**Kick-off: low sideboard cabinet with doors, for under a television**

Customers in flats and small houses want one piece of furniture to carry the television and hide players, consoles and discs. Many will stand it free in the room or beside a walkway. It is therefore seen from all round, and people brush past its ends.

**Targets**
- Volume: 1,000 a year.
- Overall size: at most 1,700 wide, 500 deep and 650 mm high.
- Mass: at most 40 kg, so that two people can carry it.
- Contents: four units of the usual 430 mm width, each up to 330 deep, 140 high and 12 kg.
- Access: all four units can be taken out with the doors open together. Open or moving doors must not reach beyond the cabinet's outline.
- Door effort: one finger, 15 N at most.
- Top: 90 kg for years, standing on two feet well apart. The doors must still run.
- Ends: someone leans or perches on either end with 500 N. The doors must not jam.
- Floor: at least 180 mm clear underneath for cleaning.
- Moving: a 300 N shove may land on one point of support that has caught on a rug.
- Repair: a door can be taken out with hand tools, without taking the case apart.
- Looks: no fixings in sight from standing height with the doors shut.
- Climate: heated rooms, 35 to 60% relative humidity.

This is a middle-price product. Cost matters, but the finish has to stand a close look from every side.

We are a general furniture maker with solid-wood machining, steam bending, veneer pressing, panel processing, turning, upholstery and a spray shop. Our suppliers cover metalwork, glass, plastic mouldings, textiles, boards and cabinet fittings.

**Design reasoning**

**What the room and the load ask for**

1. **The doors set the layout.** Hinged doors on bays for 430 mm units would swing nearly half a metre into the walkway. Two flat sliding doors always cover half the front, even at 1,700 mm wide, so only two of the four units come out at once. I choose two tambour doors: upright slats on a cloth backing that slide round the ends and park behind the back panel.

2. **Half-round ends.** They leave no corner to catch a passer-by, and they give the doors an easy bend. Around a 60 mm corner, a 22 mm slat bows off the curve by 11²/(2 × 60) = 1.0 mm. On the 206 mm radius where the slats' backs run, it is 0.3 mm. The cabinet is 1,501 × 450 × 579 mm, with 225 mm end radii.

3. **Four compartments.** Three uprights make two bays 480 mm wide, and a shelf halves each into two spaces 157 mm high. The shelves are 371 mm deep with their edging. Leads through the back would cross the path of the doors. They leave instead through a 120 × 40 mm opening in the bottom of each bay, then rise outside the rim. A notch 40 mm deep in the shelf's rear edge lets down those of the upper unit.

**Keeping the track open under load**

4. **Boards.** Top and bottom are 18 mm MDF, veneered in ash and lacquered black. Solid wood 450 mm wide would move about 4.5 mm over the humidity range (0.25% for each of 4 points of moisture) and pull the track out of shape.

5. **Divider.** Without it, 90 kg spread over the top would put about 615 N on the 978 mm between the side panels and bend the bare board about 11 mm there, as a simple beam (5WL³/384EI, E = 3,000 MPa). The slats have 2 mm of end clearance.

6. **Back.** Television feet over the middle of both bays, 450 N each, bend the bare board 0.8 mm at once (PL³/107EI). Creep can treble that and use up the clearance. A 9 mm back, glued into 6 mm deep housings and to the uprights, props the rear edge and keeps the case square. I estimate 0.4 mm at once and 1.3 mm in time, to be tested. A closed back would seal in the equipment's heat, so each bay has two rows of 24 upright slots, 6 × 70 mm, which the shut doors leave clear. They are too narrow for a plug to poke into the doors' path. Two of the 10 mm webs between them would hold a 450 N foot at 2.5 MPa. Each row opens 99 cm², and 115 cm² is free in front of the shelf: in series, 60 cm². With 230 mm of rise and air 12 K above the room, 0.6 × 0.0060 × √(2g × 0.23 × 12/300) = 0.0015 m³/s flows and carries off about 22 W a bay.

7. **End posts.** The top overhangs each side panel by about 243 mm. A 500 N load at the tip would bend it 3.7 mm (PL³/3EI at full width) and pinch the slats. An 18 × 70 mm post in each round end ties top to bottom, so both sag together.

**Doors that push as well as pull**

8. **Slats.** Each door has 52 beech slats, 22 × 6 × 348 mm, glued to one sheet of 0.5 mm cotton duck. They butt, so a push passes from edge to edge, and the cloth pulls them back. Their flanks lean 2.5°, so a joint bends backwards 5° at most, a radius of about 252 mm. Over the 104 mm gap at the rear that shifts the door 104²/(2 × 252) = 21 mm, and it needs 19 mm to clear the rim.

9. **Track.** The groove is 7.2 mm wide and 9 mm deep, half the board. The slats have 1.2 mm of side play and stand 9 mm in the lower groove and 7 mm in the upper.

10. **Lead strip.** It is 40 mm wide and 14 mm thick, with a 9 mm deep finger grip. Its face stays 5 mm inside the rim.

11. **Stops.** A 24 mm uncut land in the middle of each front groove stops the shut doors. At the rear, 48 mm lugs stop the tails. Travel is 490 mm, and the far edge of a bay lies 489 mm from the middle, so the bay is clear.

12. **Effort.** A door weighs about 1.9 kg. With friction at 0.2, drag is at most 0.2 × 18.6 N × e^(0.2π) = 7 N. At 0.3 the bound is 14 N. The track is therefore lacquered and waxed, and it needs waxing again when it runs dry.

13. **Taking a door out.** The groove's outer wall is open over 104 mm at the middle of the rear. Two beech strips close the gap and carry the lugs. Each is held by two M3 screws in brass inserts.

**Standing on four legs**

14. **Legs.** Turned beech legs, 33 mm thick, flare to 64 mm heads and stand close to the side panels. If one foot takes the 300 N shove, its bolt feels 300 × 211/32 = 2.0 kN. Over 22 mm of full thread that is 3.6 MPa on the wood.

15. **Tee nuts.** Their flanges sit on the bottom's upper face, so the bolts pull them into the board. The side panels hide them.

**How each piece is made at 1,000 a year**

No mould pays at this number, so wood is sawn, routed and turned.
- Top and bottom: CNC routed from the grooved face, with one shared track routine so that the tracks line up. The bottom also gets its lead openings, and is then countersunk from below.
- Side panels, divider and posts: sawn MDF, bored in the edges. The panels and divider are also bored in their faces.
- Back and shelves: sawn from walnut-veneered MDF. The back is routed for its vents, and the shelves are notched for their pins and for leads. The cut edges of vents and lead openings are stained to match the faces.
- Slats and lead strips: crosscut from bevelled beech strip. The lead strips are then routed for tongues and grip.
- Access strips: routed beech. The lower one has flat-bottomed insert bores, which leave 2.5 mm under its visible face.
- Legs: turned, bored at both ends and painted.
- Bought: canvas, edging, dowels, cam fittings, shelf pins, tee nuts, hanger bolts, inserts, screws and rubber feet.

**Order of assembly**

1. Band and lacquer the boards.
2. Fit tee nuts and dowels to the bottom. Stand the uprights and posts on it, and screw the uprights from below.
3. Bring the back against the uprights and down into its housing.
4. Fit bolts, dowels and inserts to the top, lower it, then put in the six cams and turn them. They hold it while the glue sets, with no screw in the show face.
5. Fit the pins and shelves.
6. Cramp each door's slats and lead strip in a flat jig and glue on the canvas.
7. Wax the tracks, then feed each door in at the rear gap, lead strip first.
8. Screw in the access strips, then screw on the legs with their feet.
9. Run both doors from stop to stop.

**Verdict on each target**

- Size: met, 1,501 × 450 × 579 mm against 1,700 × 500 × 650 mm.
- Mass: met, 32.4 kg specified against 40 kg. Board density may add a kilo or two.
- Contents: met for size, with 480 × 371 × 157 mm spaces for units of 430 × 330 × 140 mm. The shelves are rated at 150 N against 118 N, each on four 15 kg pins. Leads have a way out that stays clear of the doors. Not met for hot equipment in use behind shut doors: a games console can give off some 200 W, and the vents carry off about 22 W a bay by calculation. The door in front of it must be left open, and the console can overheat if someone shuts it. Before release a stronger air flow, such as a quiet fan in each bay, has to be worked out, and proved by running equipment safely behind shut doors. The model has no fan. The 22 W is to be tested too.
- Access and outline: met. Both bays clear with about 1 mm to spare, and 430 mm units still pass if the slats swell by 11 mm. The doors stay inside the rim.
- Door effort: met by calculation while the track is waxed, 7 N against 15 N. To be tested, also with a dry track and with dust in it. Above a friction of about 0.3 the bound passes 15 N, so a slippery lining for the groove has to be worked out in case the dry track fails.
- 90 kg on the top: to be tested over weeks, with the vents and lead openings cut. No leg stands under the front middle, where top and bottom sag together through the divider. How far has to be worked out before release; if the doors drag there, a fifth leg must go under the divider's front.
- 500 N on an end: to be tested with the posts in place.
- Floor clearance: met, 211 mm against 180 mm.
- Shove: to be tested on the bolt's thread in end grain.
- Door removal: met by calculation, with four small screws and the case left whole. Only about 2 mm is spare at the gap, so it is to be tried on a sample, and the gap lengthened if a door binds.
- Hidden fixings: met from standing height, as the case and strip screws enter from below. The cams show inside the bays.
- Humidity: to be tested. The slats of one door may grow about 11 mm together across the grain, which strains the canvas and shortens the travel.
- Finish from every side: not shown yet. The vents' stained edges and the open rear groove have to be judged on a sample, and a cover for the television's leads worked out for use free in the room.
- Volume: the methods suit 1,000 a year, but machine and assembly hours aren't worked out.
- Cost: not costed. Parts and those hours have to be priced before release.

**Trade-offs I accept**

- The rear groove lies open when the doors are shut and gathers dust.
- The television's leads show where they rise behind the case.
- The lead strips show 1.5 mm of gap below and 3.5 mm above, because the doors stand on the groove's floor.

design.py (build123d, millimetres) builds the pieces and their assembly, and ends with product, the parts list, where each made piece names the folder of its shop programs. Its other words: bodies: what moves as one, the first standing still; joins: how the copies of a body hold; joints: a tree, each at 0 in the pose drawn; flexible: thin and springy; stops: copies that meet at the end of a range; order: each copy with the way it comes from, and how far; show: about six seconds of the product at work; in_place: wound, tied or threaded where it sits; carries: the load of its use; yearly: how many are made in a year; spec: the ratings, loads, sizes and flows of such a product; turn: leaves its place by turning.

FILE: design.py
"""Oval sideboard with two tambour doors. The back faces -y; the doors meet on the +y side."""
import math

from build123d import *


# Case
WIDTH, DEPTH, HEIGHT = 1501, 450, 579
BOARD = 18
UNDERSIDE = 211
BAND, BAND_R = 1, 0.8  # veneer edging, and its eased arrises
END_R = DEPTH / 2
END_X = WIDTH / 2 - END_R  # centre of each round end
FLOOR, CEILING = UNDERSIDE + BOARD, HEIGHT - BOARD
INSIDE = CEILING - FLOOR

# Door track, and the gap in its rear wall through which the doors are fed in
TRACK_R, TRACK_W, TRACK_DEEP = 209, 7.2, 9
LIP = END_R - TRACK_R - TRACK_W / 2
ACCESS_L = 104
ACCESS_SCREW_X = 14
STOP_L, RELIEF_W = 24, 6  # uncut land that stops the shut doors, and the cross cuts that square its ends
RELIEF_X = (STOP_L + RELIEF_W) / 2
LUG_L, LUG_R = 48, 3  # lugs between the tails of the open doors
FIT = 0.4  # room for a sawn piece in a routed seat

# Doors
SLATS, PITCH, SLAT_T = 52, 22, 6
BEVEL_W, BEVEL_DEEP = 1.5, 3
FLANK_LEAN = 2.5  # degrees: the slats butt, and bend back just enough to enter the gap
FOLD_IN = 90  # degrees: how far a joint folds when the door is rolled up
END_PLAY = 2  # keeps the doors free under a loaded top
SLAT_L = INSIDE + 2 * TRACK_DEEP - END_PLAY
DOOR_Z = FLOOR - TRACK_DEEP + SLAT_L / 2
HINGE_R = TRACK_R - SLAT_T / 2  # the slats' backs, where the canvas bends
LEAD_W, LEAD_T, TONGUE = 40, 14, 10.5
GRIP_L, GRIP_W, GRIP_DEEP, GRIP_R = 120, 20, 9, 4
CANVAS_L, CANVAS_H, CANVAS_T = (SLATS + 1) * PITCH, 320, 0.5  # one sheet a door
HALF_TRACK = 2 * END_X + math.pi * HINGE_R
TRAVEL = HALF_TRACK - LEAD_W - SLATS * PITCH - LUG_L / 2
AJAR = {"left": 33, "right": 0}  # how far each door stands open

# Back, uprights and shelves
BACK_L = 2 * END_X
BACK_T, BACK_Y = 9, -190  # thickness and inner face
HOUSING_W, HOUSING_DEEP = BACK_T + FIT, 6
HOUSING_Y = BACK_Y - HOUSING_W / 2
BACK_H = INSIDE + 2 * (HOUSING_DEEP - FIT)
BAY_W, DOOR_ROOM = 480, 4  # the uprights reach almost to the doors and shut off the round ends
UPRIGHT_D = HINGE_R - DOOR_ROOM - BAND - BACK_Y
UPRIGHT_X, UPRIGHT_Y = BAY_W + BOARD, BACK_Y + UPRIGHT_D / 2
POST_X, POST_W, POST_DOWEL_Y = 700, 70, 16  # posts keep the track open under the ends of the top
SHELF_L, SHELF_D = BAY_W - 4, 371 - BAND
SHELF_Y, SHELF_Z = BACK_Y + 1 + SHELF_D / 2, (INSIDE - BOARD) / 2
NOTCH_W, NOTCH_IN, NOTCH_DEEP = 6, 7, 4  # a shelf drops over its pins and can't slide out
VENT_L, VENT_W, VENT_PITCH, VENTS, VENT_RISE = 70, 6, 16, 24, 230  # two rows of upright slots behind each bay
CABLE_L, CABLE_W, CABLE_Y = 120, 40, BACK_Y + 30  # leads go down through the bottom, clear of the doors

# Case fittings, placed from the middle of an upright
DOWEL_Y, FIXING_Y, PIN_Y = 144, 112, 144
DOWEL_D, DOWEL_L, DOWEL_IN_FACE = 8, 30, 11
CAM_D, CAM_H, CAM_DROP, CAM_TURN = 15, 13, 34, 90  # 15 mm cam fitting with a 34 mm bolt
CAM_BOLT_PILOT, CAM_BOLT_IN, CAM_BOLT_BORE = 5, 11, 8
PIN_D, PIN_L, PIN_IN, PIN_PITCH = 5, 16, 7.5, 32  # 32 mm system
CASE_SCREW_D, CASE_SCREW_L, CASE_PILOT, CASE_CLEAR = 4, 50, 2.8, 4.5
STRIP_SCREW_D, STRIP_SCREW_L, STRIP_CLEAR, STRIP_HEAD = 3, 14, 3.4, 6.72  # ISO 10642
INSERT_D, INSERT_L, INSERT_PILOT, INSERT_SLOT = 5.5, 6, 4.2, 0.8  # M3 screw-in insert
CAM_BORE, CAM_DEEP = CAM_D + 0.2, CAM_H + 0.5
DOWEL_DEEP, PIN_DEEP, INSERT_DEEP = DOWEL_L - DOWEL_IN_FACE + 3, PIN_IN + 2, INSERT_L + 0.5
PIN_Z = SHELF_Z + NOTCH_DEEP - PIN_D / 2

# Legs
LEG_X, LEG_Y = 530, 162
LEG_D, FLARE_R, LEG_EDGE = 33, 60, 3
LEG_HEAD_D, LEG_COLLAR = 64, 10
FOOT_D, FOOT_H = 20, 4
LEG_L = UNDERSIDE - FOOT_H
FLARE_H = math.sqrt(FLARE_R**2 - (FLARE_R - (LEG_HEAD_D - LEG_D) / 2) ** 2)
LEG_BORE, STEM_D, STEM_L = 6, 6.6, 10  # the foot's rubber stem is squeezed into its bore
HANGER_D, HANGER_OUT, HANGER_IN = 8, 20, 30  # M8 x 50 hanger bolt
TEE_NUT_D, TEE_NUT_IN, TEE_NUT_FLANGE, TEE_NUT_T = 10, 10.2, 30, 1.8  # M8 x 12 screw-on tee nut
TEE_NUT_BORE, TEE_NUT_PCD, TEE_NUT_HOLE, TEE_NUT_SINK = 10.5, 21, 4, 6.6
NUT_SCREW_D, NUT_SCREW_L, NUT_PILOT, NUT_PILOT_DEEP = 3.5, 16, 2.4, 14.5

UP, DOWN = (Align.CENTER, Align.CENTER, Align.MIN), (Align.CENTER, Align.CENTER, Align.MAX)


def under_uprights(offset):
    return [(x, UPRIGHT_Y + y) for x in (-UPRIGHT_X, 0, UPRIGHT_X) for y in (-offset, offset)]


def bevelled(width, thickness, bevel_deep):
    """Section of a door stave, with its back on y = 0."""
    flank = thickness - bevel_deep
    x = width / 2 - flank * math.tan(math.radians(FLANK_LEAN))
    side = [(width / 2, 0), (x, flank), (x - BEVEL_W, thickness)]
    return side + [(-u, v) for u, v in reversed(side)]


SLAT_SECTION, LEAD_SECTION = bevelled(PITCH, SLAT_T, BEVEL_DEEP), bevelled(LEAD_W, LEAD_T, BEVEL_W)
DOWELS = under_uprights(DOWEL_Y) + [(x, y) for x in (-POST_X, POST_X) for y in (-POST_DOWEL_Y, POST_DOWEL_Y)]
FIXINGS = under_uprights(FIXING_Y)
LEGS = [(x, y) for x in (-LEG_X, LEG_X) for y in (-LEG_Y, LEG_Y)]
FLANGE_HOLES = PolarLocations(TEE_NUT_PCD / 2, 3).locations
NUT_SCREWS = [(x + at.position.X, y + at.position.Y) for x, y in LEGS for at in FLANGE_HOLES]
STRIP_HOLES = [(x, (LIP + TRACK_W) / 2) for x in (-ACCESS_SCREW_X, ACCESS_SCREW_X)]
STRIP_SCREWS = [(x, y - END_R) for x, y in STRIP_HOLES]
CAM_HOLES = [(x, INSIDE - CAM_DROP) for x in (-FIXING_Y, FIXING_Y)]
PIN_HOLES = [(x, PIN_Z + row * PIN_PITCH) for x in (-PIN_Y, PIN_Y) for row in (-1, 0, 1)]
NOTCHES = [(x, UPRIGHT_Y - SHELF_Y + y) for x in (-SHELF_L / 2, SHELF_L / 2) for y in (-PIN_Y, PIN_Y)]
EDGE_HOLES = [  # pairs in an upright's lower and upper edges: height, offset, diameter, depth
    *[(y, DOWEL_Y, DOWEL_D, DOWEL_DEEP) for y in (0, INSIDE)],
    (0, FIXING_Y, CASE_PILOT, CASE_SCREW_L - BOARD + 1),
    (INSIDE, FIXING_Y, CAM_BOLT_BORE, CAM_DROP),
]
POST_HOLES = [(y, POST_DOWEL_Y, DOWEL_D, DOWEL_DEEP) for y in (0, INSIDE)]


def track_panel():
    """What top and bottom share. The grooved face lies on z = 0."""
    with BuildPart() as panel:
        with BuildSketch():
            SlotCenterToCenter(2 * END_X, DEPTH - 2 * BAND)
        extrude(amount=-BOARD)
        with BuildSketch():  # track, centre stop and access gap
            SlotCenterToCenter(2 * END_X, 2 * TRACK_R + TRACK_W)
            SlotCenterToCenter(2 * END_X, 2 * TRACK_R - TRACK_W, mode=Mode.SUBTRACT)
            with Locations((0, TRACK_R)):
                Rectangle(2 * RELIEF_X, 2 * TRACK_W, mode=Mode.SUBTRACT)
                with GridLocations(2 * RELIEF_X, 0, 2, 1):
                    SlotCenterToCenter(TRACK_W, RELIEF_W, rotation=90)
            with Locations((0, -END_R)):
                Rectangle(ACCESS_L, 2 * (END_R - TRACK_R))
        extrude(amount=-TRACK_DEEP, mode=Mode.SUBTRACT)
        with BuildSketch():  # housing for the back
            with Locations((0, HOUSING_Y)):
                SlotCenterToCenter(BACK_L, HOUSING_W)
        extrude(amount=-HOUSING_DEEP, mode=Mode.SUBTRACT)
        with Locations(*DOWELS):
            Hole(DOWEL_D / 2, DOWEL_IN_FACE + 1)
    return panel.part


def make_top():
    with BuildPart() as top:
        add(track_panel())
        with Locations(*FIXINGS):
            Hole(CAM_BOLT_PILOT / 2, CAM_BOLT_IN + 1)
        with Locations(*[(x, y, -TRACK_DEEP) for x, y in STRIP_SCREWS]):
            Hole(INSERT_PILOT / 2, INSERT_DEEP)
    return top.part


def make_bottom():
    with BuildPart() as bottom:
        add(track_panel())
        with Locations(*LEGS):
            Hole(TEE_NUT_BORE / 2)
        with BuildSketch(), Locations((0, CABLE_Y)), GridLocations(UPRIGHT_X, 0, 2, 1):  # way out for leads
            SlotOverall(CABLE_L, CABLE_W)
        extrude(amount=-BOARD, mode=Mode.SUBTRACT)
        with Locations(*NUT_SCREWS):
            Hole(NUT_PILOT / 2, NUT_PILOT_DEEP)
        with Locations(*[Location((x, y, -BOARD), (180, 0, 0)) for x, y in FIXINGS]):
            CounterSinkHole(CASE_CLEAR / 2, CASE_SCREW_D, counter_sink_angle=90)
        with Locations(*[Location((x, y, -BOARD), (180, 0, 0)) for x, y in STRIP_SCREWS]):
            CounterSinkHole(STRIP_CLEAR / 2, STRIP_HEAD / 2, counter_sink_angle=90)
    return bottom.part


def access_strip():
    """Closes the gap in the track's wall; its lug fills the groove and stops the open doors."""
    with BuildPart() as strip:
        with BuildSketch() as plan:
            Rectangle(ACCESS_L - FIT, LIP, align=(Align.CENTER, Align.MIN))
            Rectangle(LUG_L, LIP + TRACK_W - FIT, align=(Align.CENTER, Align.MIN))
            fillet(plan.vertices().group_by(Axis.Y)[1].sort_by(Axis.X)[1:3], LUG_R)
        extrude(amount=-TRACK_DEEP)
    return strip.part


def make_lower_access_strip():
    with BuildPart() as strip:
        add(access_strip())
        with Locations(*[(x, y, -TRACK_DEEP) for x, y in STRIP_HOLES]):
            Hole(INSERT_PILOT / 2, INSERT_DEEP)
    return strip.part


def make_upper_access_strip():
    with BuildPart() as strip:
        add(access_strip())
        with Locations(*STRIP_HOLES):
            CounterSinkHole(STRIP_CLEAR / 2, STRIP_HEAD / 2, counter_sink_angle=90)
    return strip.part


def make_back():
    with BuildPart() as back:
        Box(BACK_L, BACK_H, BACK_T, align=DOWN)
        with BuildSketch(), Locations((-UPRIGHT_X / 2, 0), (UPRIGHT_X / 2, 0)), GridLocations(VENT_PITCH, VENT_RISE, VENTS, 2):
            SlotOverall(VENT_L, VENT_W, rotation=90)
        extrude(amount=-BACK_T, mode=Mode.SUBTRACT)
    return back.part


def edge_bored(width, holes):
    """A board that stands between bottom and top. It lies flat, with a face on z = 0 and its lower edge on y = 0."""
    with BuildPart() as board:
        Box(width, INSIDE, BOARD, align=(Align.CENTER, Align.MIN, Align.MAX))
        for y, offset, bore, depth in holes:
            with Locations(Location((0, y, -BOARD / 2), (-90 if y else 90, 0, 0))), GridLocations(2 * offset, 0, 2, 1):
                Hole(bore / 2, depth)
    return board.part


def upright(pin_depth):
    with BuildPart() as panel:
        add(edge_bored(UPRIGHT_D, EDGE_HOLES))
        with Locations(*CAM_HOLES):
            Hole(CAM_BORE / 2, CAM_DEEP)
        with Locations(*PIN_HOLES):
            Hole(PIN_D / 2, pin_depth)
    return panel.part


def make_end_post():
    return edge_bored(POST_W, POST_HOLES)


def make_side_panel():
    return upright(PIN_DEEP)


def make_divider():
    return upright(BOARD)


def make_shelf():
    """Lies with its underside up."""
    with BuildPart() as shelf:
        Box(SHELF_L, SHELF_D, BOARD, align=DOWN)
        with BuildSketch(), Locations(*NOTCHES):
            SlotCenterToCenter(2 * NOTCH_IN, NOTCH_W)
        extrude(amount=-NOTCH_DEEP, mode=Mode.SUBTRACT)
        with BuildSketch(), Locations((0, -SHELF_D / 2)):  # lets leads down behind the units
            SlotOverall(CABLE_L, 2 * CABLE_W)
        extrude(amount=-BOARD, mode=Mode.SUBTRACT)
    return shelf.part


def make_slat():
    with BuildPart() as slat:
        with BuildSketch():
            Polygon(*SLAT_SECTION, align=None)
        extrude(amount=SLAT_L / 2, both=True)
    return slat.part


def make_lead_strip():
    with BuildPart() as strip:
        with BuildSketch():
            Polygon(*LEAD_SECTION, align=None)
        extrude(amount=SLAT_L / 2 - TONGUE, both=True)
        with BuildSketch():  # tongues, set back to meet the centre stops
            with Locations(((STOP_L - LEAD_W) / 2, 0)):
                Rectangle(LEAD_W, SLAT_T, align=Align.MIN)
            Polygon(*LEAD_SECTION, align=None, mode=Mode.INTERSECT)
        extrude(amount=SLAT_L / 2, both=True)
        with BuildSketch(Plane.XZ.offset(-LEAD_T)):  # finger grip
            SlotOverall(GRIP_L, GRIP_W, rotation=90)
        extrude(amount=GRIP_DEEP, mode=Mode.SUBTRACT)
        fillet(strip.edges(Select.LAST).group_by(Axis.Y)[0], GRIP_R)
    return strip.part


def make_leg():
    with BuildPart() as leg:
        with BuildSketch(Plane.XZ):
            with BuildLine():
                neck, rim = (LEG_D / 2, LEG_L - LEG_COLLAR - FLARE_H), (LEG_HEAD_D / 2, LEG_L - LEG_COLLAR)
                Polyline(rim, (LEG_HEAD_D / 2, LEG_L), (0, LEG_L), (0, 0), (LEG_D / 2, 0), neck)
                RadiusArc(neck, rim, FLARE_R)
            make_face()
        revolve(axis=Axis.Z)
        fillet(leg.edges().sort_by(Axis.Z)[0], LEG_EDGE)
        Hole(LEG_BORE / 2, STEM_L + 2)
        with Locations((0, 0, LEG_L)):
            Hole(LEG_BORE / 2, HANGER_IN + 2)
    return leg.part


# Bought parts
def turned(*outline):
    with BuildPart() as part:
        with BuildSketch(Plane.XZ):
            Polygon(*outline, align=None)
        revolve(axis=Axis.Z)
    return part.part


def make_edge_band():
    """One length runs right round, butts at the access gap, and is trimmed flush with faces and gap."""
    with BuildPart() as band:
        with BuildSketch():
            SlotOverall(WIDTH, DEPTH)
        extrude(amount=-BOARD)
        fillet(band.edges().filter_by(Plane.XY), BAND_R)
        with BuildSketch():
            SlotOverall(WIDTH - 2 * BAND, DEPTH - 2 * BAND)
        extrude(amount=-BOARD, mode=Mode.SUBTRACT)
        with Locations((0, -END_R)):
            Box(ACCESS_L, LIP, TRACK_DEEP, align=DOWN, mode=Mode.SUBTRACT)
    return band.part


def make_edging(length):
    """Covers the front edge of an upright or a shelf."""
    with BuildPart() as edging:
        Box(length, BAND, BOARD, align=(Align.CENTER, Align.MIN, Align.CENTER))
        fillet(edging.edges().filter_by(Axis.X).group_by(Axis.Y)[-1], BAND_R)
    return edging.part


def make_canvas():
    # Each door's backing is one uncut sheet; so that it can fold, it is drawn crease to crease, a copy behind each stave
    with BuildPart() as canvas:
        with BuildSketch(Rot(0, 0, 180)):
            Trapezoid(PITCH, CANVAS_T, 90 - FOLD_IN / 2, align=(Align.CENTER, Align.MIN))
        extrude(amount=CANVAS_H / 2, both=True)
    return canvas.part


def make_foot():
    with BuildPart() as foot:
        Cylinder(FOOT_D / 2, FOOT_H, align=DOWN)
        fillet(foot.edges().sort_by(Axis.Z)[0], 2)
        Cylinder(STEM_D / 2, STEM_L, align=UP)
    return foot.part


def make_screw(d, length):
    with BuildPart() as screw:
        add(turned((0, 0), (0, -length), (d / 2, 1.2 * d - length), (d / 2, -d / 2), (d, 0)))
        with PolarLocations(0, 2, angular_range=180):  # cross recess
            Box(d, d / 5, d * 0.8, mode=Mode.SUBTRACT)
    return screw.part


def make_strip_screw():
    r, head = STRIP_SCREW_D / 2, STRIP_HEAD / 2
    with BuildPart() as screw:
        add(turned((0, 0), (0, -STRIP_SCREW_L), (r, -STRIP_SCREW_L), (r, r - head), (head, 0)))
        with BuildSketch():  # hexagon socket
            RegularPolygon(1, 6, major_radius=False)
        extrude(amount=-r, mode=Mode.SUBTRACT)
    return screw.part


def make_insert():
    with BuildPart() as insert:
        Cylinder(INSERT_D / 2, INSERT_L, align=DOWN)
        Hole(STRIP_SCREW_D / 2)
        Box(INSERT_D, INSERT_SLOT, INSERT_SLOT, align=DOWN, mode=Mode.SUBTRACT)
    return insert.part


def make_dowel():
    with BuildPart() as dowel:  # without its glue flutes
        Cylinder(DOWEL_D / 2, DOWEL_L)
        chamfer(dowel.edges().filter_by(GeomType.CIRCLE), 1)
    return dowel.part


def make_shelf_pin():
    with BuildPart() as pin:
        with Locations((0, 0, -PIN_IN)):
            Cylinder(PIN_D / 2, PIN_L, align=UP)
        chamfer(pin.edges().filter_by(GeomType.CIRCLE), 0.5)
        Cylinder(PIN_D / 2 + 1, 1.5, align=UP)  # collar
    return pin.part


def make_hanger_bolt():
    r = HANGER_D / 2
    return turned((0, -HANGER_IN), (r, HANGER_D - HANGER_IN), (r, HANGER_OUT), (0, HANGER_OUT))


def make_tee_nut():
    with BuildPart() as nut:
        Cylinder(TEE_NUT_FLANGE / 2, TEE_NUT_T, align=UP)
        Cylinder(TEE_NUT_D / 2, TEE_NUT_IN, align=DOWN)
        Hole(HANGER_D / 2)
        with Locations((0, 0, TEE_NUT_T)), Locations(*FLANGE_HOLES):
            CounterSinkHole(TEE_NUT_HOLE / 2, TEE_NUT_SINK / 2, counter_sink_angle=90)
    return nut.part


def make_cam_bolt():
    thread, collar, shank, neck, head, under, out = 3.1, 3.75, 3, 2, 3.4, 29.9, 32.4
    return turned((0, -CAM_BOLT_IN), (thread, -CAM_BOLT_IN), (thread, 0), (collar, 0), (collar, 1.5), (shank, 1.5), (shank, under - 5),
                  (neck, under - 4), (neck, under), (head, under + 0.5), (head, out), (0, out))


def make_cam():
    """The mouth faces +x; turning it draws the bolt's head in."""
    track_r, throw, roof, neck, mouth = 5, 1.1, 3, 4.6, 7.4
    with BuildPart() as cam:
        Cylinder(CAM_D / 2, CAM_H, align=DOWN)
        with Locations((throw, 0, -roof)):
            Cylinder(track_r, CAM_H, align=DOWN, mode=Mode.SUBTRACT)
        with BuildSketch(Plane.XZ):
            with Locations((CAM_D / 2, -BOARD / 2)):
                Rectangle(2 * track_r, neck)
        revolve(axis=Axis.Z, revolution_arc=200, mode=Mode.SUBTRACT)
        with Locations((CAM_D / 2, 0, (mouth - BOARD) / 2)):
            Box(CAM_D, mouth, CAM_H, align=DOWN, mode=Mode.SUBTRACT)
        with PolarLocations(0, 2, angular_range=180):  # cross slot
            Box(CAM_D / 2, 1.3, 4.4, mode=Mode.SUBTRACT)
    return cam.part


# Places
def track_point(run):
    """The point of the hinge line that lies so far from the middle of the front, round the +x end."""
    turn = min(max(run - END_X, 0) / HINGE_R, math.pi)
    return Vector(min(run, END_X, HALF_TRACK - run) + HINGE_R * math.sin(turn), HINGE_R * math.cos(turn))


def corners(opened):
    """For each joint of a door: the edge before it, the joint, and the edge after it."""
    points = [track_point(opened + run) for run in (0, *(LEAD_W + k * PITCH for k in range(SLATS + 1)))]
    return list(zip(points, points[1:], points[2:]))


def folds(opened):
    return [(b - a).get_angle(c - b) for a, b, c in corners(opened)]


def facing(point, along):
    return Plane(point, x_dir=along, z_dir=(0, 0, 1)).location


def slat_places(side):
    return [DOOR_AT[side] * facing((b + c) / 2, c - b) for _, b, c in corners(AJAR[side])]


def canvas_places(side):
    return [DOOR_AT[side] * Pos(AJAR[side] + LEAD_W - PITCH / 2, HINGE_R), *slat_places(side)]


def upright_face(x, way, y=UPRIGHT_Y):
    return Plane((x + way * BOARD / 2, y, FLOOR), x_dir=(0, way, 0), z_dir=(way, 0, 0)).location


# The top and the left door are turned over about the y axis.
BOTTOM_AT, TOP_AT = Pos(0, 0, FLOOR), Pos(0, 0, CEILING) * Rot(0, 180, 0)
DOOR_AT = {"left": Pos(0, 0, DOOR_Z) * Rot(0, 180, 0), "right": Pos(0, 0, DOOR_Z)}
UPRIGHTS = [upright_face(-UPRIGHT_X, 1), upright_face(0, 1), upright_face(UPRIGHT_X, -1)]
# The cams stand where they first bear on their bolts
CAMS = [at * Pos(x, y) * Rot(0, 0, 90 - CAM_TURN) for at in UPRIGHTS for x, y in CAM_HOLES]
BAY_WALLS = [UPRIGHTS[0], upright_face(0, -1), *UPRIGHTS[1:]]
SHELVES = [Pos(x / 2, SHELF_Y, FLOOR + SHELF_Z) * Rot(0, 180, 0) for x in (-UPRIGHT_X, UPRIGHT_X)]

if __name__ == "__main__":
    edge_band, upright_edging, shelf_edging = make_edge_band(), make_edging(INSIDE), make_edging(SHELF_L)
    side_panel, end_post, shelf, leg, foot = make_side_panel(), make_end_post(), make_shelf(), make_leg(), make_foot()
    slat, lead_strip, canvas = make_slat(), make_lead_strip(), make_canvas()
    dowel, cam, cam_bolt, shelf_pin = make_dowel(), make_cam(), make_cam_bolt(), make_shelf_pin()

    hanger_bolt, tee_nut, nut_screw = make_hanger_bolt(), make_tee_nut(), make_screw(NUT_SCREW_D, NUT_SCREW_L)
    case_screw, strip_screw, insert = make_screw(CASE_SCREW_D, CASE_SCREW_L), make_strip_screw(), make_insert()

    assembly = Compound(children=[
        BOTTOM_AT * make_bottom(),  # Bottom-1
        TOP_AT * make_top(),  # Top-1
        *[at * edge_band for at in (BOTTOM_AT, TOP_AT)],  # Edge band
        BOTTOM_AT * Pos(0, -END_R) * make_lower_access_strip(),  # Lower access strip-1
        TOP_AT * Pos(0, -END_R) * make_upper_access_strip(),  # Upper access strip-1
        Pos(0, BACK_Y, FLOOR - HOUSING_DEEP + BACK_H / 2) * Rot(-90, 0, 0) * make_back(),  # Back-1
        *[at * side_panel for at in UPRIGHTS[::2]],  # Side panel
        UPRIGHTS[1] * make_divider(),  # Divider-1
        *[Pos(x, BACK_Y + UPRIGHT_D, FLOOR + INSIDE / 2) * Rot(0, 90, 0) * upright_edging for x in (-UPRIGHT_X, 0, UPRIGHT_X)],  # Upright edging
        *[upright_face(x, 1, 0) * end_post for x in (-POST_X, POST_X)],  # End post
        *[at * shelf for at in SHELVES],  # Shelf
        *[at * Pos(0, SHELF_D / 2, -BOARD / 2) * shelf_edging for at in SHELVES],  # Shelf edging
        *[at * Pos(AJAR[side] + LEAD_W / 2, HINGE_R) * lead_strip for side, at in DOOR_AT.items()],  # Lead strip
        *[at * slat for side in DOOR_AT for at in slat_places(side)],  # Slat
        *[at * canvas for side in DOOR_AT for at in canvas_places(side)],  # Canvas
        *[Pos(x, y, FOOT_H) * leg for x, y in LEGS],  # Leg
        *[Pos(x, y, FOOT_H) * foot for x, y in LEGS],  # Foot
        *[Pos(x, y, UNDERSIDE) * hanger_bolt for x, y in LEGS],  # Hanger bolt
        *[Pos(x, y, FLOOR) * tee_nut for x, y in LEGS],  # Tee nut
        *[Pos(x, y, FLOOR + TEE_NUT_T + NUT_SCREW_D - TEE_NUT_SINK / 2) * nut_screw for x, y in NUT_SCREWS],  # Flange screw
        *[Pos(x, y, FLOOR + DOWEL_L / 2 - DOWEL_IN_FACE) * dowel for x, y in DOWELS],  # Dowel
        *[Pos(x, y, CEILING - DOWEL_L / 2 + DOWEL_IN_FACE) * dowel for x, y in DOWELS],  # Dowel
        *[at * cam for at in CAMS],  # Cam
        *[Location((x, y, CEILING), (180, 0, 0)) * cam_bolt for x, y in FIXINGS],  # Cam bolt
        *[at * Pos(y, PIN_Z) * shelf_pin for at in BAY_WALLS for y in (-PIN_Y, PIN_Y)],  # Shelf pin
        *[Location((x, y, UNDERSIDE), (180, 0, 0)) * case_screw for x, y in FIXINGS],  # Case screw
        *[Location((x, y, z), (180, 0, 0)) * strip_screw for z in (UNDERSIDE, CEILING) for x, y in STRIP_SCREWS],  # Strip screw
        *[Location((x, y, z), (180, 0, 0)) * insert for z in (FLOOR - TRACK_DEEP, CEILING + TRACK_DEEP) for x, y in STRIP_SCREWS],  # Insert
    ])


def copies(name, last, first=1):
    return [f"{name}-{k}" for k in range(first, last + 1)]


def put(names, way, travel):
    return {"put": names, "from": way, "travel": travel}


ABOVE, BELOW, FRONT, REAR, LEFT, RIGHT = [0, 0, 1], [0, 0, -1], [0, 1, 0], [0, -1, 0], [-1, 0, 0], [1, 0, 0]
BLACK, BLACK_ASH = "#2c2d32 paint", "#2c2d32 stained ash"
PANELS = ["Side panel-1", "Divider-1", "Side panel-2"]
POSTS, PINS = copies("End post", 2), copies("Shelf pin", 8)

FOLD_LIMITS = -2 * FLANK_LEAN, FOLD_IN  # a free door folds outward until its slats meet, and rolls up inward
RIDER = 26  # this slat stays on the curve over the whole travel, so its angle there is the door's position


def swing(side, opened):
    return math.degrees((opened - AJAR[side]) / HINGE_R)


def door_pose(side, opened):
    bends = {f"{side} fold {k}": now - drawn for k, (now, drawn) in enumerate(zip(folds(opened), folds(AJAR[side])), 1)}
    return {f"{side} door": swing(side, opened)} | bends


def run_doors(start, end, seconds, steps=22):
    poses = [[door_pose(side, start[side] + (end[side] - start[side]) * k / steps) for side in AJAR] for k in range(1, steps + 1)]
    return [{"move": left | right, "seconds": seconds / steps, "steady": True} for left, right in poses]


# Each door is a chain: its staves hang on one another by free canvas hinges, and the track gives it its shape.
OPEN, SHUT = dict.fromkeys(AJAR, TRAVEL), dict.fromkeys(AJAR, 0)
bodies, joints, stops, door_joins, door_steps = {"case": ["Bottom-1"]}, [], [], [], []
for n, (side, way) in enumerate((("left", -1), ("right", 1))):
    door, places = f"{side} door", canvas_places(side)
    staves = [f"Lead strip-{n + 1}", *copies("Slat", (n + 1) * SLATS, n * SLATS + 1)]
    sheet = copies("Canvas", (n + 1) * len(staves), n * len(staves) + 1)
    links = [f"{side} lead strip", *(f"{side} slat {k + 1}" for k in range(SLATS))]
    bodies |= {link: [stave, cloth] for link, stave, cloth in zip(links, staves, sheet)}
    joints.append({"name": door, "type": "hinge", "on": "case", "moves": links[RIDER], "at": [way * END_X, 0, DOOR_Z], "axis": [0, 0, -way],
                   "range": [swing(side, 0), swing(side, TRAVEL)], "limp": True})
    stops += [{"joint": door, "at": swing(side, 0), "between": [staves[0], "Bottom-1"]},
              {"joint": door, "at": swing(side, TRAVEL), "between": [staves[-1], "Upper access strip-1"]}]
    for k, fold in enumerate(folds(AJAR[side]), 1):
        on, moves = (k, k - 1) if k <= RIDER else (k - 1, k)
        joints.append({"name": f"{side} fold {k}", "type": "hinge", "on": links[on], "moves": links[moves], "flexes": sheet[k], "limp": True,
                       "at": (places[k] * Pos(-PITCH / 2, 0)).position, "axis": [0, 0, way * (on - moves)], "range": [limit - fold for limit in FOLD_LIMITS]})
    door_joins += [[cloth, stave, "glue"] for cloth, stave in zip(sheet, staves)]
    # The staves are cramped side by side in a flat jig, and the whole sheet is glued on at once; drawn as it lies in the track
    backing = {"group": f"{side} sheet", "steps": [{"put": sheet[:1]}, *(put([cloth], at.x_axis.direction, 1) for cloth, at in zip(sheet[1:], places[1:]))]}
    glue_up = [{"put": staves[:1]}, *(put([stave], at.y_axis.direction, 20) for stave, at in zip(staves[1:], places[1:])),
               put([f"@{side} sheet"], [-way, 0, 0], WIDTH / 2)]
    door_steps += [backing, {"group": door, "steps": glue_up}, {"put": [f"@{door}"], "in_place": "threaded"}]

product = {
    "name": "Oval sideboard with tambour doors",
    "yearly": 1000,
    "pieces": {
        # The MDF is bought veneered on both faces: ash for top and bottom, walnut for back, uprights and shelves
        "Bottom": {"folder": "bottom", "material": "MDF", "finish": BLACK_ASH},
        "Top": {"folder": "top", "material": "MDF", "finish": BLACK_ASH},
        "Lower access strip": {"folder": "lower_access_strip", "material": "beech", "finish": BLACK},
        "Upper access strip": {"folder": "upper_access_strip", "material": "beech", "finish": BLACK},
        "Back": {"folder": "back", "material": "MDF", "finish": "walnut"},
        "Side panel": {"folder": "side_panel", "material": "MDF", "finish": "walnut"},
        "Divider": {"folder": "divider", "material": "MDF", "finish": "walnut"},
        "Shelf": {"folder": "shelf", "material": "MDF", "finish": "walnut"},
        "End post": {"folder": "end_post", "material": "MDF", "finish": "MDF"},
        "Lead strip": {"folder": "lead_strip", "material": "beech", "finish": "walnut"},
        "Slat": {"folder": "slat", "material": "beech", "finish": "walnut"},
        "Leg": {"folder": "leg", "material": "beech", "finish": BLACK},
        "Edge band": {"bought": "ash veneer edging 22 x 1, off the roll", "material": "ash", "finish": BLACK_ASH, "flexible": True},
        "Upright edging": {"bought": f"walnut veneer edging 22 x 1, {INSIDE} off the roll", "material": "walnut", "finish": "walnut"},
        "Shelf edging": {"bought": f"walnut veneer edging 22 x 1, {SHELF_L} off the roll", "material": "walnut", "finish": "walnut"},
        "Canvas": {"bought": f"cotton duck {CANVAS_T}, {CANVAS_H} wide, one length of {CANVAS_L} a door", "material": "fabric", "finish": "dark brown fabric"},
        "Foot": {"bought": "push-in rubber foot 20 x 4, stem 6.6 x 10", "material": "rubber", "finish": "black rubber", "grams": 2},
        "Hanger bolt": {"bought": "hanger bolt M8 x 50, zinc steel", "material": "zinc steel", "finish": "zinc steel", "grams": 11.8,
                        "threads": [{"male": True, "d": HANGER_D, "pitch": 1.25, "from": [0, 0, 0], "to": [0, 0, HANGER_OUT]},
                                    {"male": True, "d": HANGER_D, "pitch": -3.6, "from": [0, 0, 0], "to": [0, 0, -HANGER_IN]}]},
        "Tee nut": {"bought": "screw-on tee nut M8 x 12, flange 30, steel", "material": "mild steel", "finish": "zinc steel", "grams": 11.4,
                    "threads": [{"male": False, "d": HANGER_D, "pitch": 1.25, "from": [0, 0, -TEE_NUT_IN], "to": [0, 0, TEE_NUT_T]}]},
        "Dowel": {"bought": "wood dowel 8 x 30, beech, fluted", "material": "beech", "finish": "beech", "grams": 1},
        "Cam": {"bought": "cabinet cam fitting 15 x 13, board 18, for bolt 24 or 34, zinc", "material": "zinc", "finish": "zinc", "grams": 7.9},
        "Cam bolt": {"bought": "cam connector bolt 34, wood thread, 5 mm hole, for 15 mm cam", "material": "zinc steel", "finish": "zinc steel", "grams": 8.7,
                     "threads": [{"male": True, "d": 6.2, "pitch": -2.2, "from": [0, 0, 0], "to": [0, 0, -CAM_BOLT_IN]}]},
        "Shelf pin": {"bought": "shelf support pin 5 x 16, steel, 15 kg", "material": "mild steel", "finish": "nickel", "grams": 2.7},
        "Case screw": {"bought": f"WOOD {CASE_SCREW_D}x{CASE_SCREW_L}"},
        "Flange screw": {"bought": f"WOOD {NUT_SCREW_D}x{NUT_SCREW_L}"},
        "Strip screw": {"bought": f"ISO10642 M{STRIP_SCREW_D}x{STRIP_SCREW_L}"},
        "Insert": {"bought": "slotted screw-in insert for wood M3 x 6, brass", "material": "brass", "finish": "brass", "grams": 0.7,
                   "threads": [{"male": False, "d": STRIP_SCREW_D, "pitch": 0.5, "from": [0, 0, -INSERT_L], "to": [0, 0, 0]},
                               {"male": True, "d": INSERT_D, "pitch": -1.6, "from": [0, 0, 0], "to": [0, 0, -INSERT_L]}]},
    },
    "bodies": bodies,
    "joins": [
        ["Edge band-1", "Bottom-1", "glue"], ["Edge band-2", "Top-1", "glue"],
        *[[f"Upright edging-{k}", panel, "glue"] for k, panel in enumerate(PANELS, 1)],
        *[[f"Shelf edging-{k}", f"Shelf-{k}", "glue"] for k in (1, 2)],
        *[[f"Dowel-{first + k}", piece, "glue"] for first, panel in ((1, "Bottom-1"), (11, "Top-1"))
          for k in range(len(DOWELS)) for piece in (panel, (PANELS + POSTS)[k // 2])],
        *[["Back-1", panel, "glue"] for panel in ("Bottom-1", "Top-1", *PANELS)],
        *[[f"Foot-{k + 1}", f"Leg-{k + 1}", "press"] for k in range(4)],
        *[[f"Shelf-{k // 4 + 1}", pin, "rests"] for k, pin in enumerate(PINS)],
        *door_joins,
    ],
    "joints": joints,
    "stops": stops,
    "order": [
        # Each board goes through the edge bander before its lacquer step, which then covers the edging too
        {"put": ["Bottom-1"]}, {"put": ["Edge band-1"], "in_place": "wound"},
        put([*copies("Tee nut", 4), *copies("Dowel", 10)], ABOVE, 30), put(copies("Flange screw", 12), ABOVE, 30),
        *[step for k, panel in enumerate(PANELS, 1) for step in (
            {"group": f"upright {k}", "steps": [{"put": [panel]}, put([f"Upright edging-{k}"], FRONT, 20)]}, put([f"@upright {k}"], ABOVE, 30))],
        put(POSTS, ABOVE, 30), put(copies("Case screw", 6), BELOW, 60),
        {"put": ["Back-1"], "path": [[0, 0, HOUSING_DEEP + 1], [0, -60, 0]]},
        {"group": "top", "steps": [{"put": ["Top-1"]}, {"put": ["Edge band-2"], "in_place": "wound"},
                                   put([*copies("Cam bolt", 6), *copies("Dowel", 20, 11), *copies("Insert", 4, 3)], BELOW, 30)]},
        put(["@top"], ABOVE, 40),
        *[put([f"Cam-{k}"], at.z_axis.direction, 20) | {"turn": {"at": at.position, "axis": at.z_axis.direction, "angle": CAM_TURN}}
          for k, at in enumerate(CAMS, 1)],
        put(PINS[:2] + PINS[4:6], RIGHT, 20), put(PINS[2:4] + PINS[6:], LEFT, 20),
        *[step for k in (1, 2) for step in (
            {"group": f"shelf {k}", "steps": [{"put": [f"Shelf-{k}"]}, put([f"Shelf edging-{k}"], FRONT, 20)]},
            {"put": [f"@shelf {k}"], "path": [[0, 0, 2 * NOTCH_DEEP], [0, DEPTH, 0]]})],
        # The case is finished and its track waxed. Each door goes in at the rear gap, lead strip first, and round its end.
        *door_steps,
        {"group": "lower strip", "steps": [{"put": ["Lower access strip-1"]}, put(copies("Insert", 2), BELOW, 20)]},
        put(["@lower strip"], REAR, 30), put(["Upper access strip-1"], REAR, 30), put(copies("Strip screw", 4), BELOW, 20),
        *[step for k in range(1, 5) for step in (
            {"group": f"leg {k}", "steps": [{"put": [f"Leg-{k}"]}, put([f"Hanger bolt-{k}"], ABOVE, 40), put([f"Foot-{k}"], BELOW, 20)]},
            put([f"@leg {k}"], BELOW, 30))],
    ],
    "show": [*run_doors(AJAR, OPEN, 3), *run_doors(OPEN, SHUT, 3)],
    "carries": [{"on": ["Top-1"], "newtons": 1000}, {"on": ["Shelf-1"], "newtons": 150}, {"on": ["Shelf-2"], "newtons": 150}],
    "spec": {"size": [WIDTH, DEPTH, HEIGHT], "grams": 32400},
}
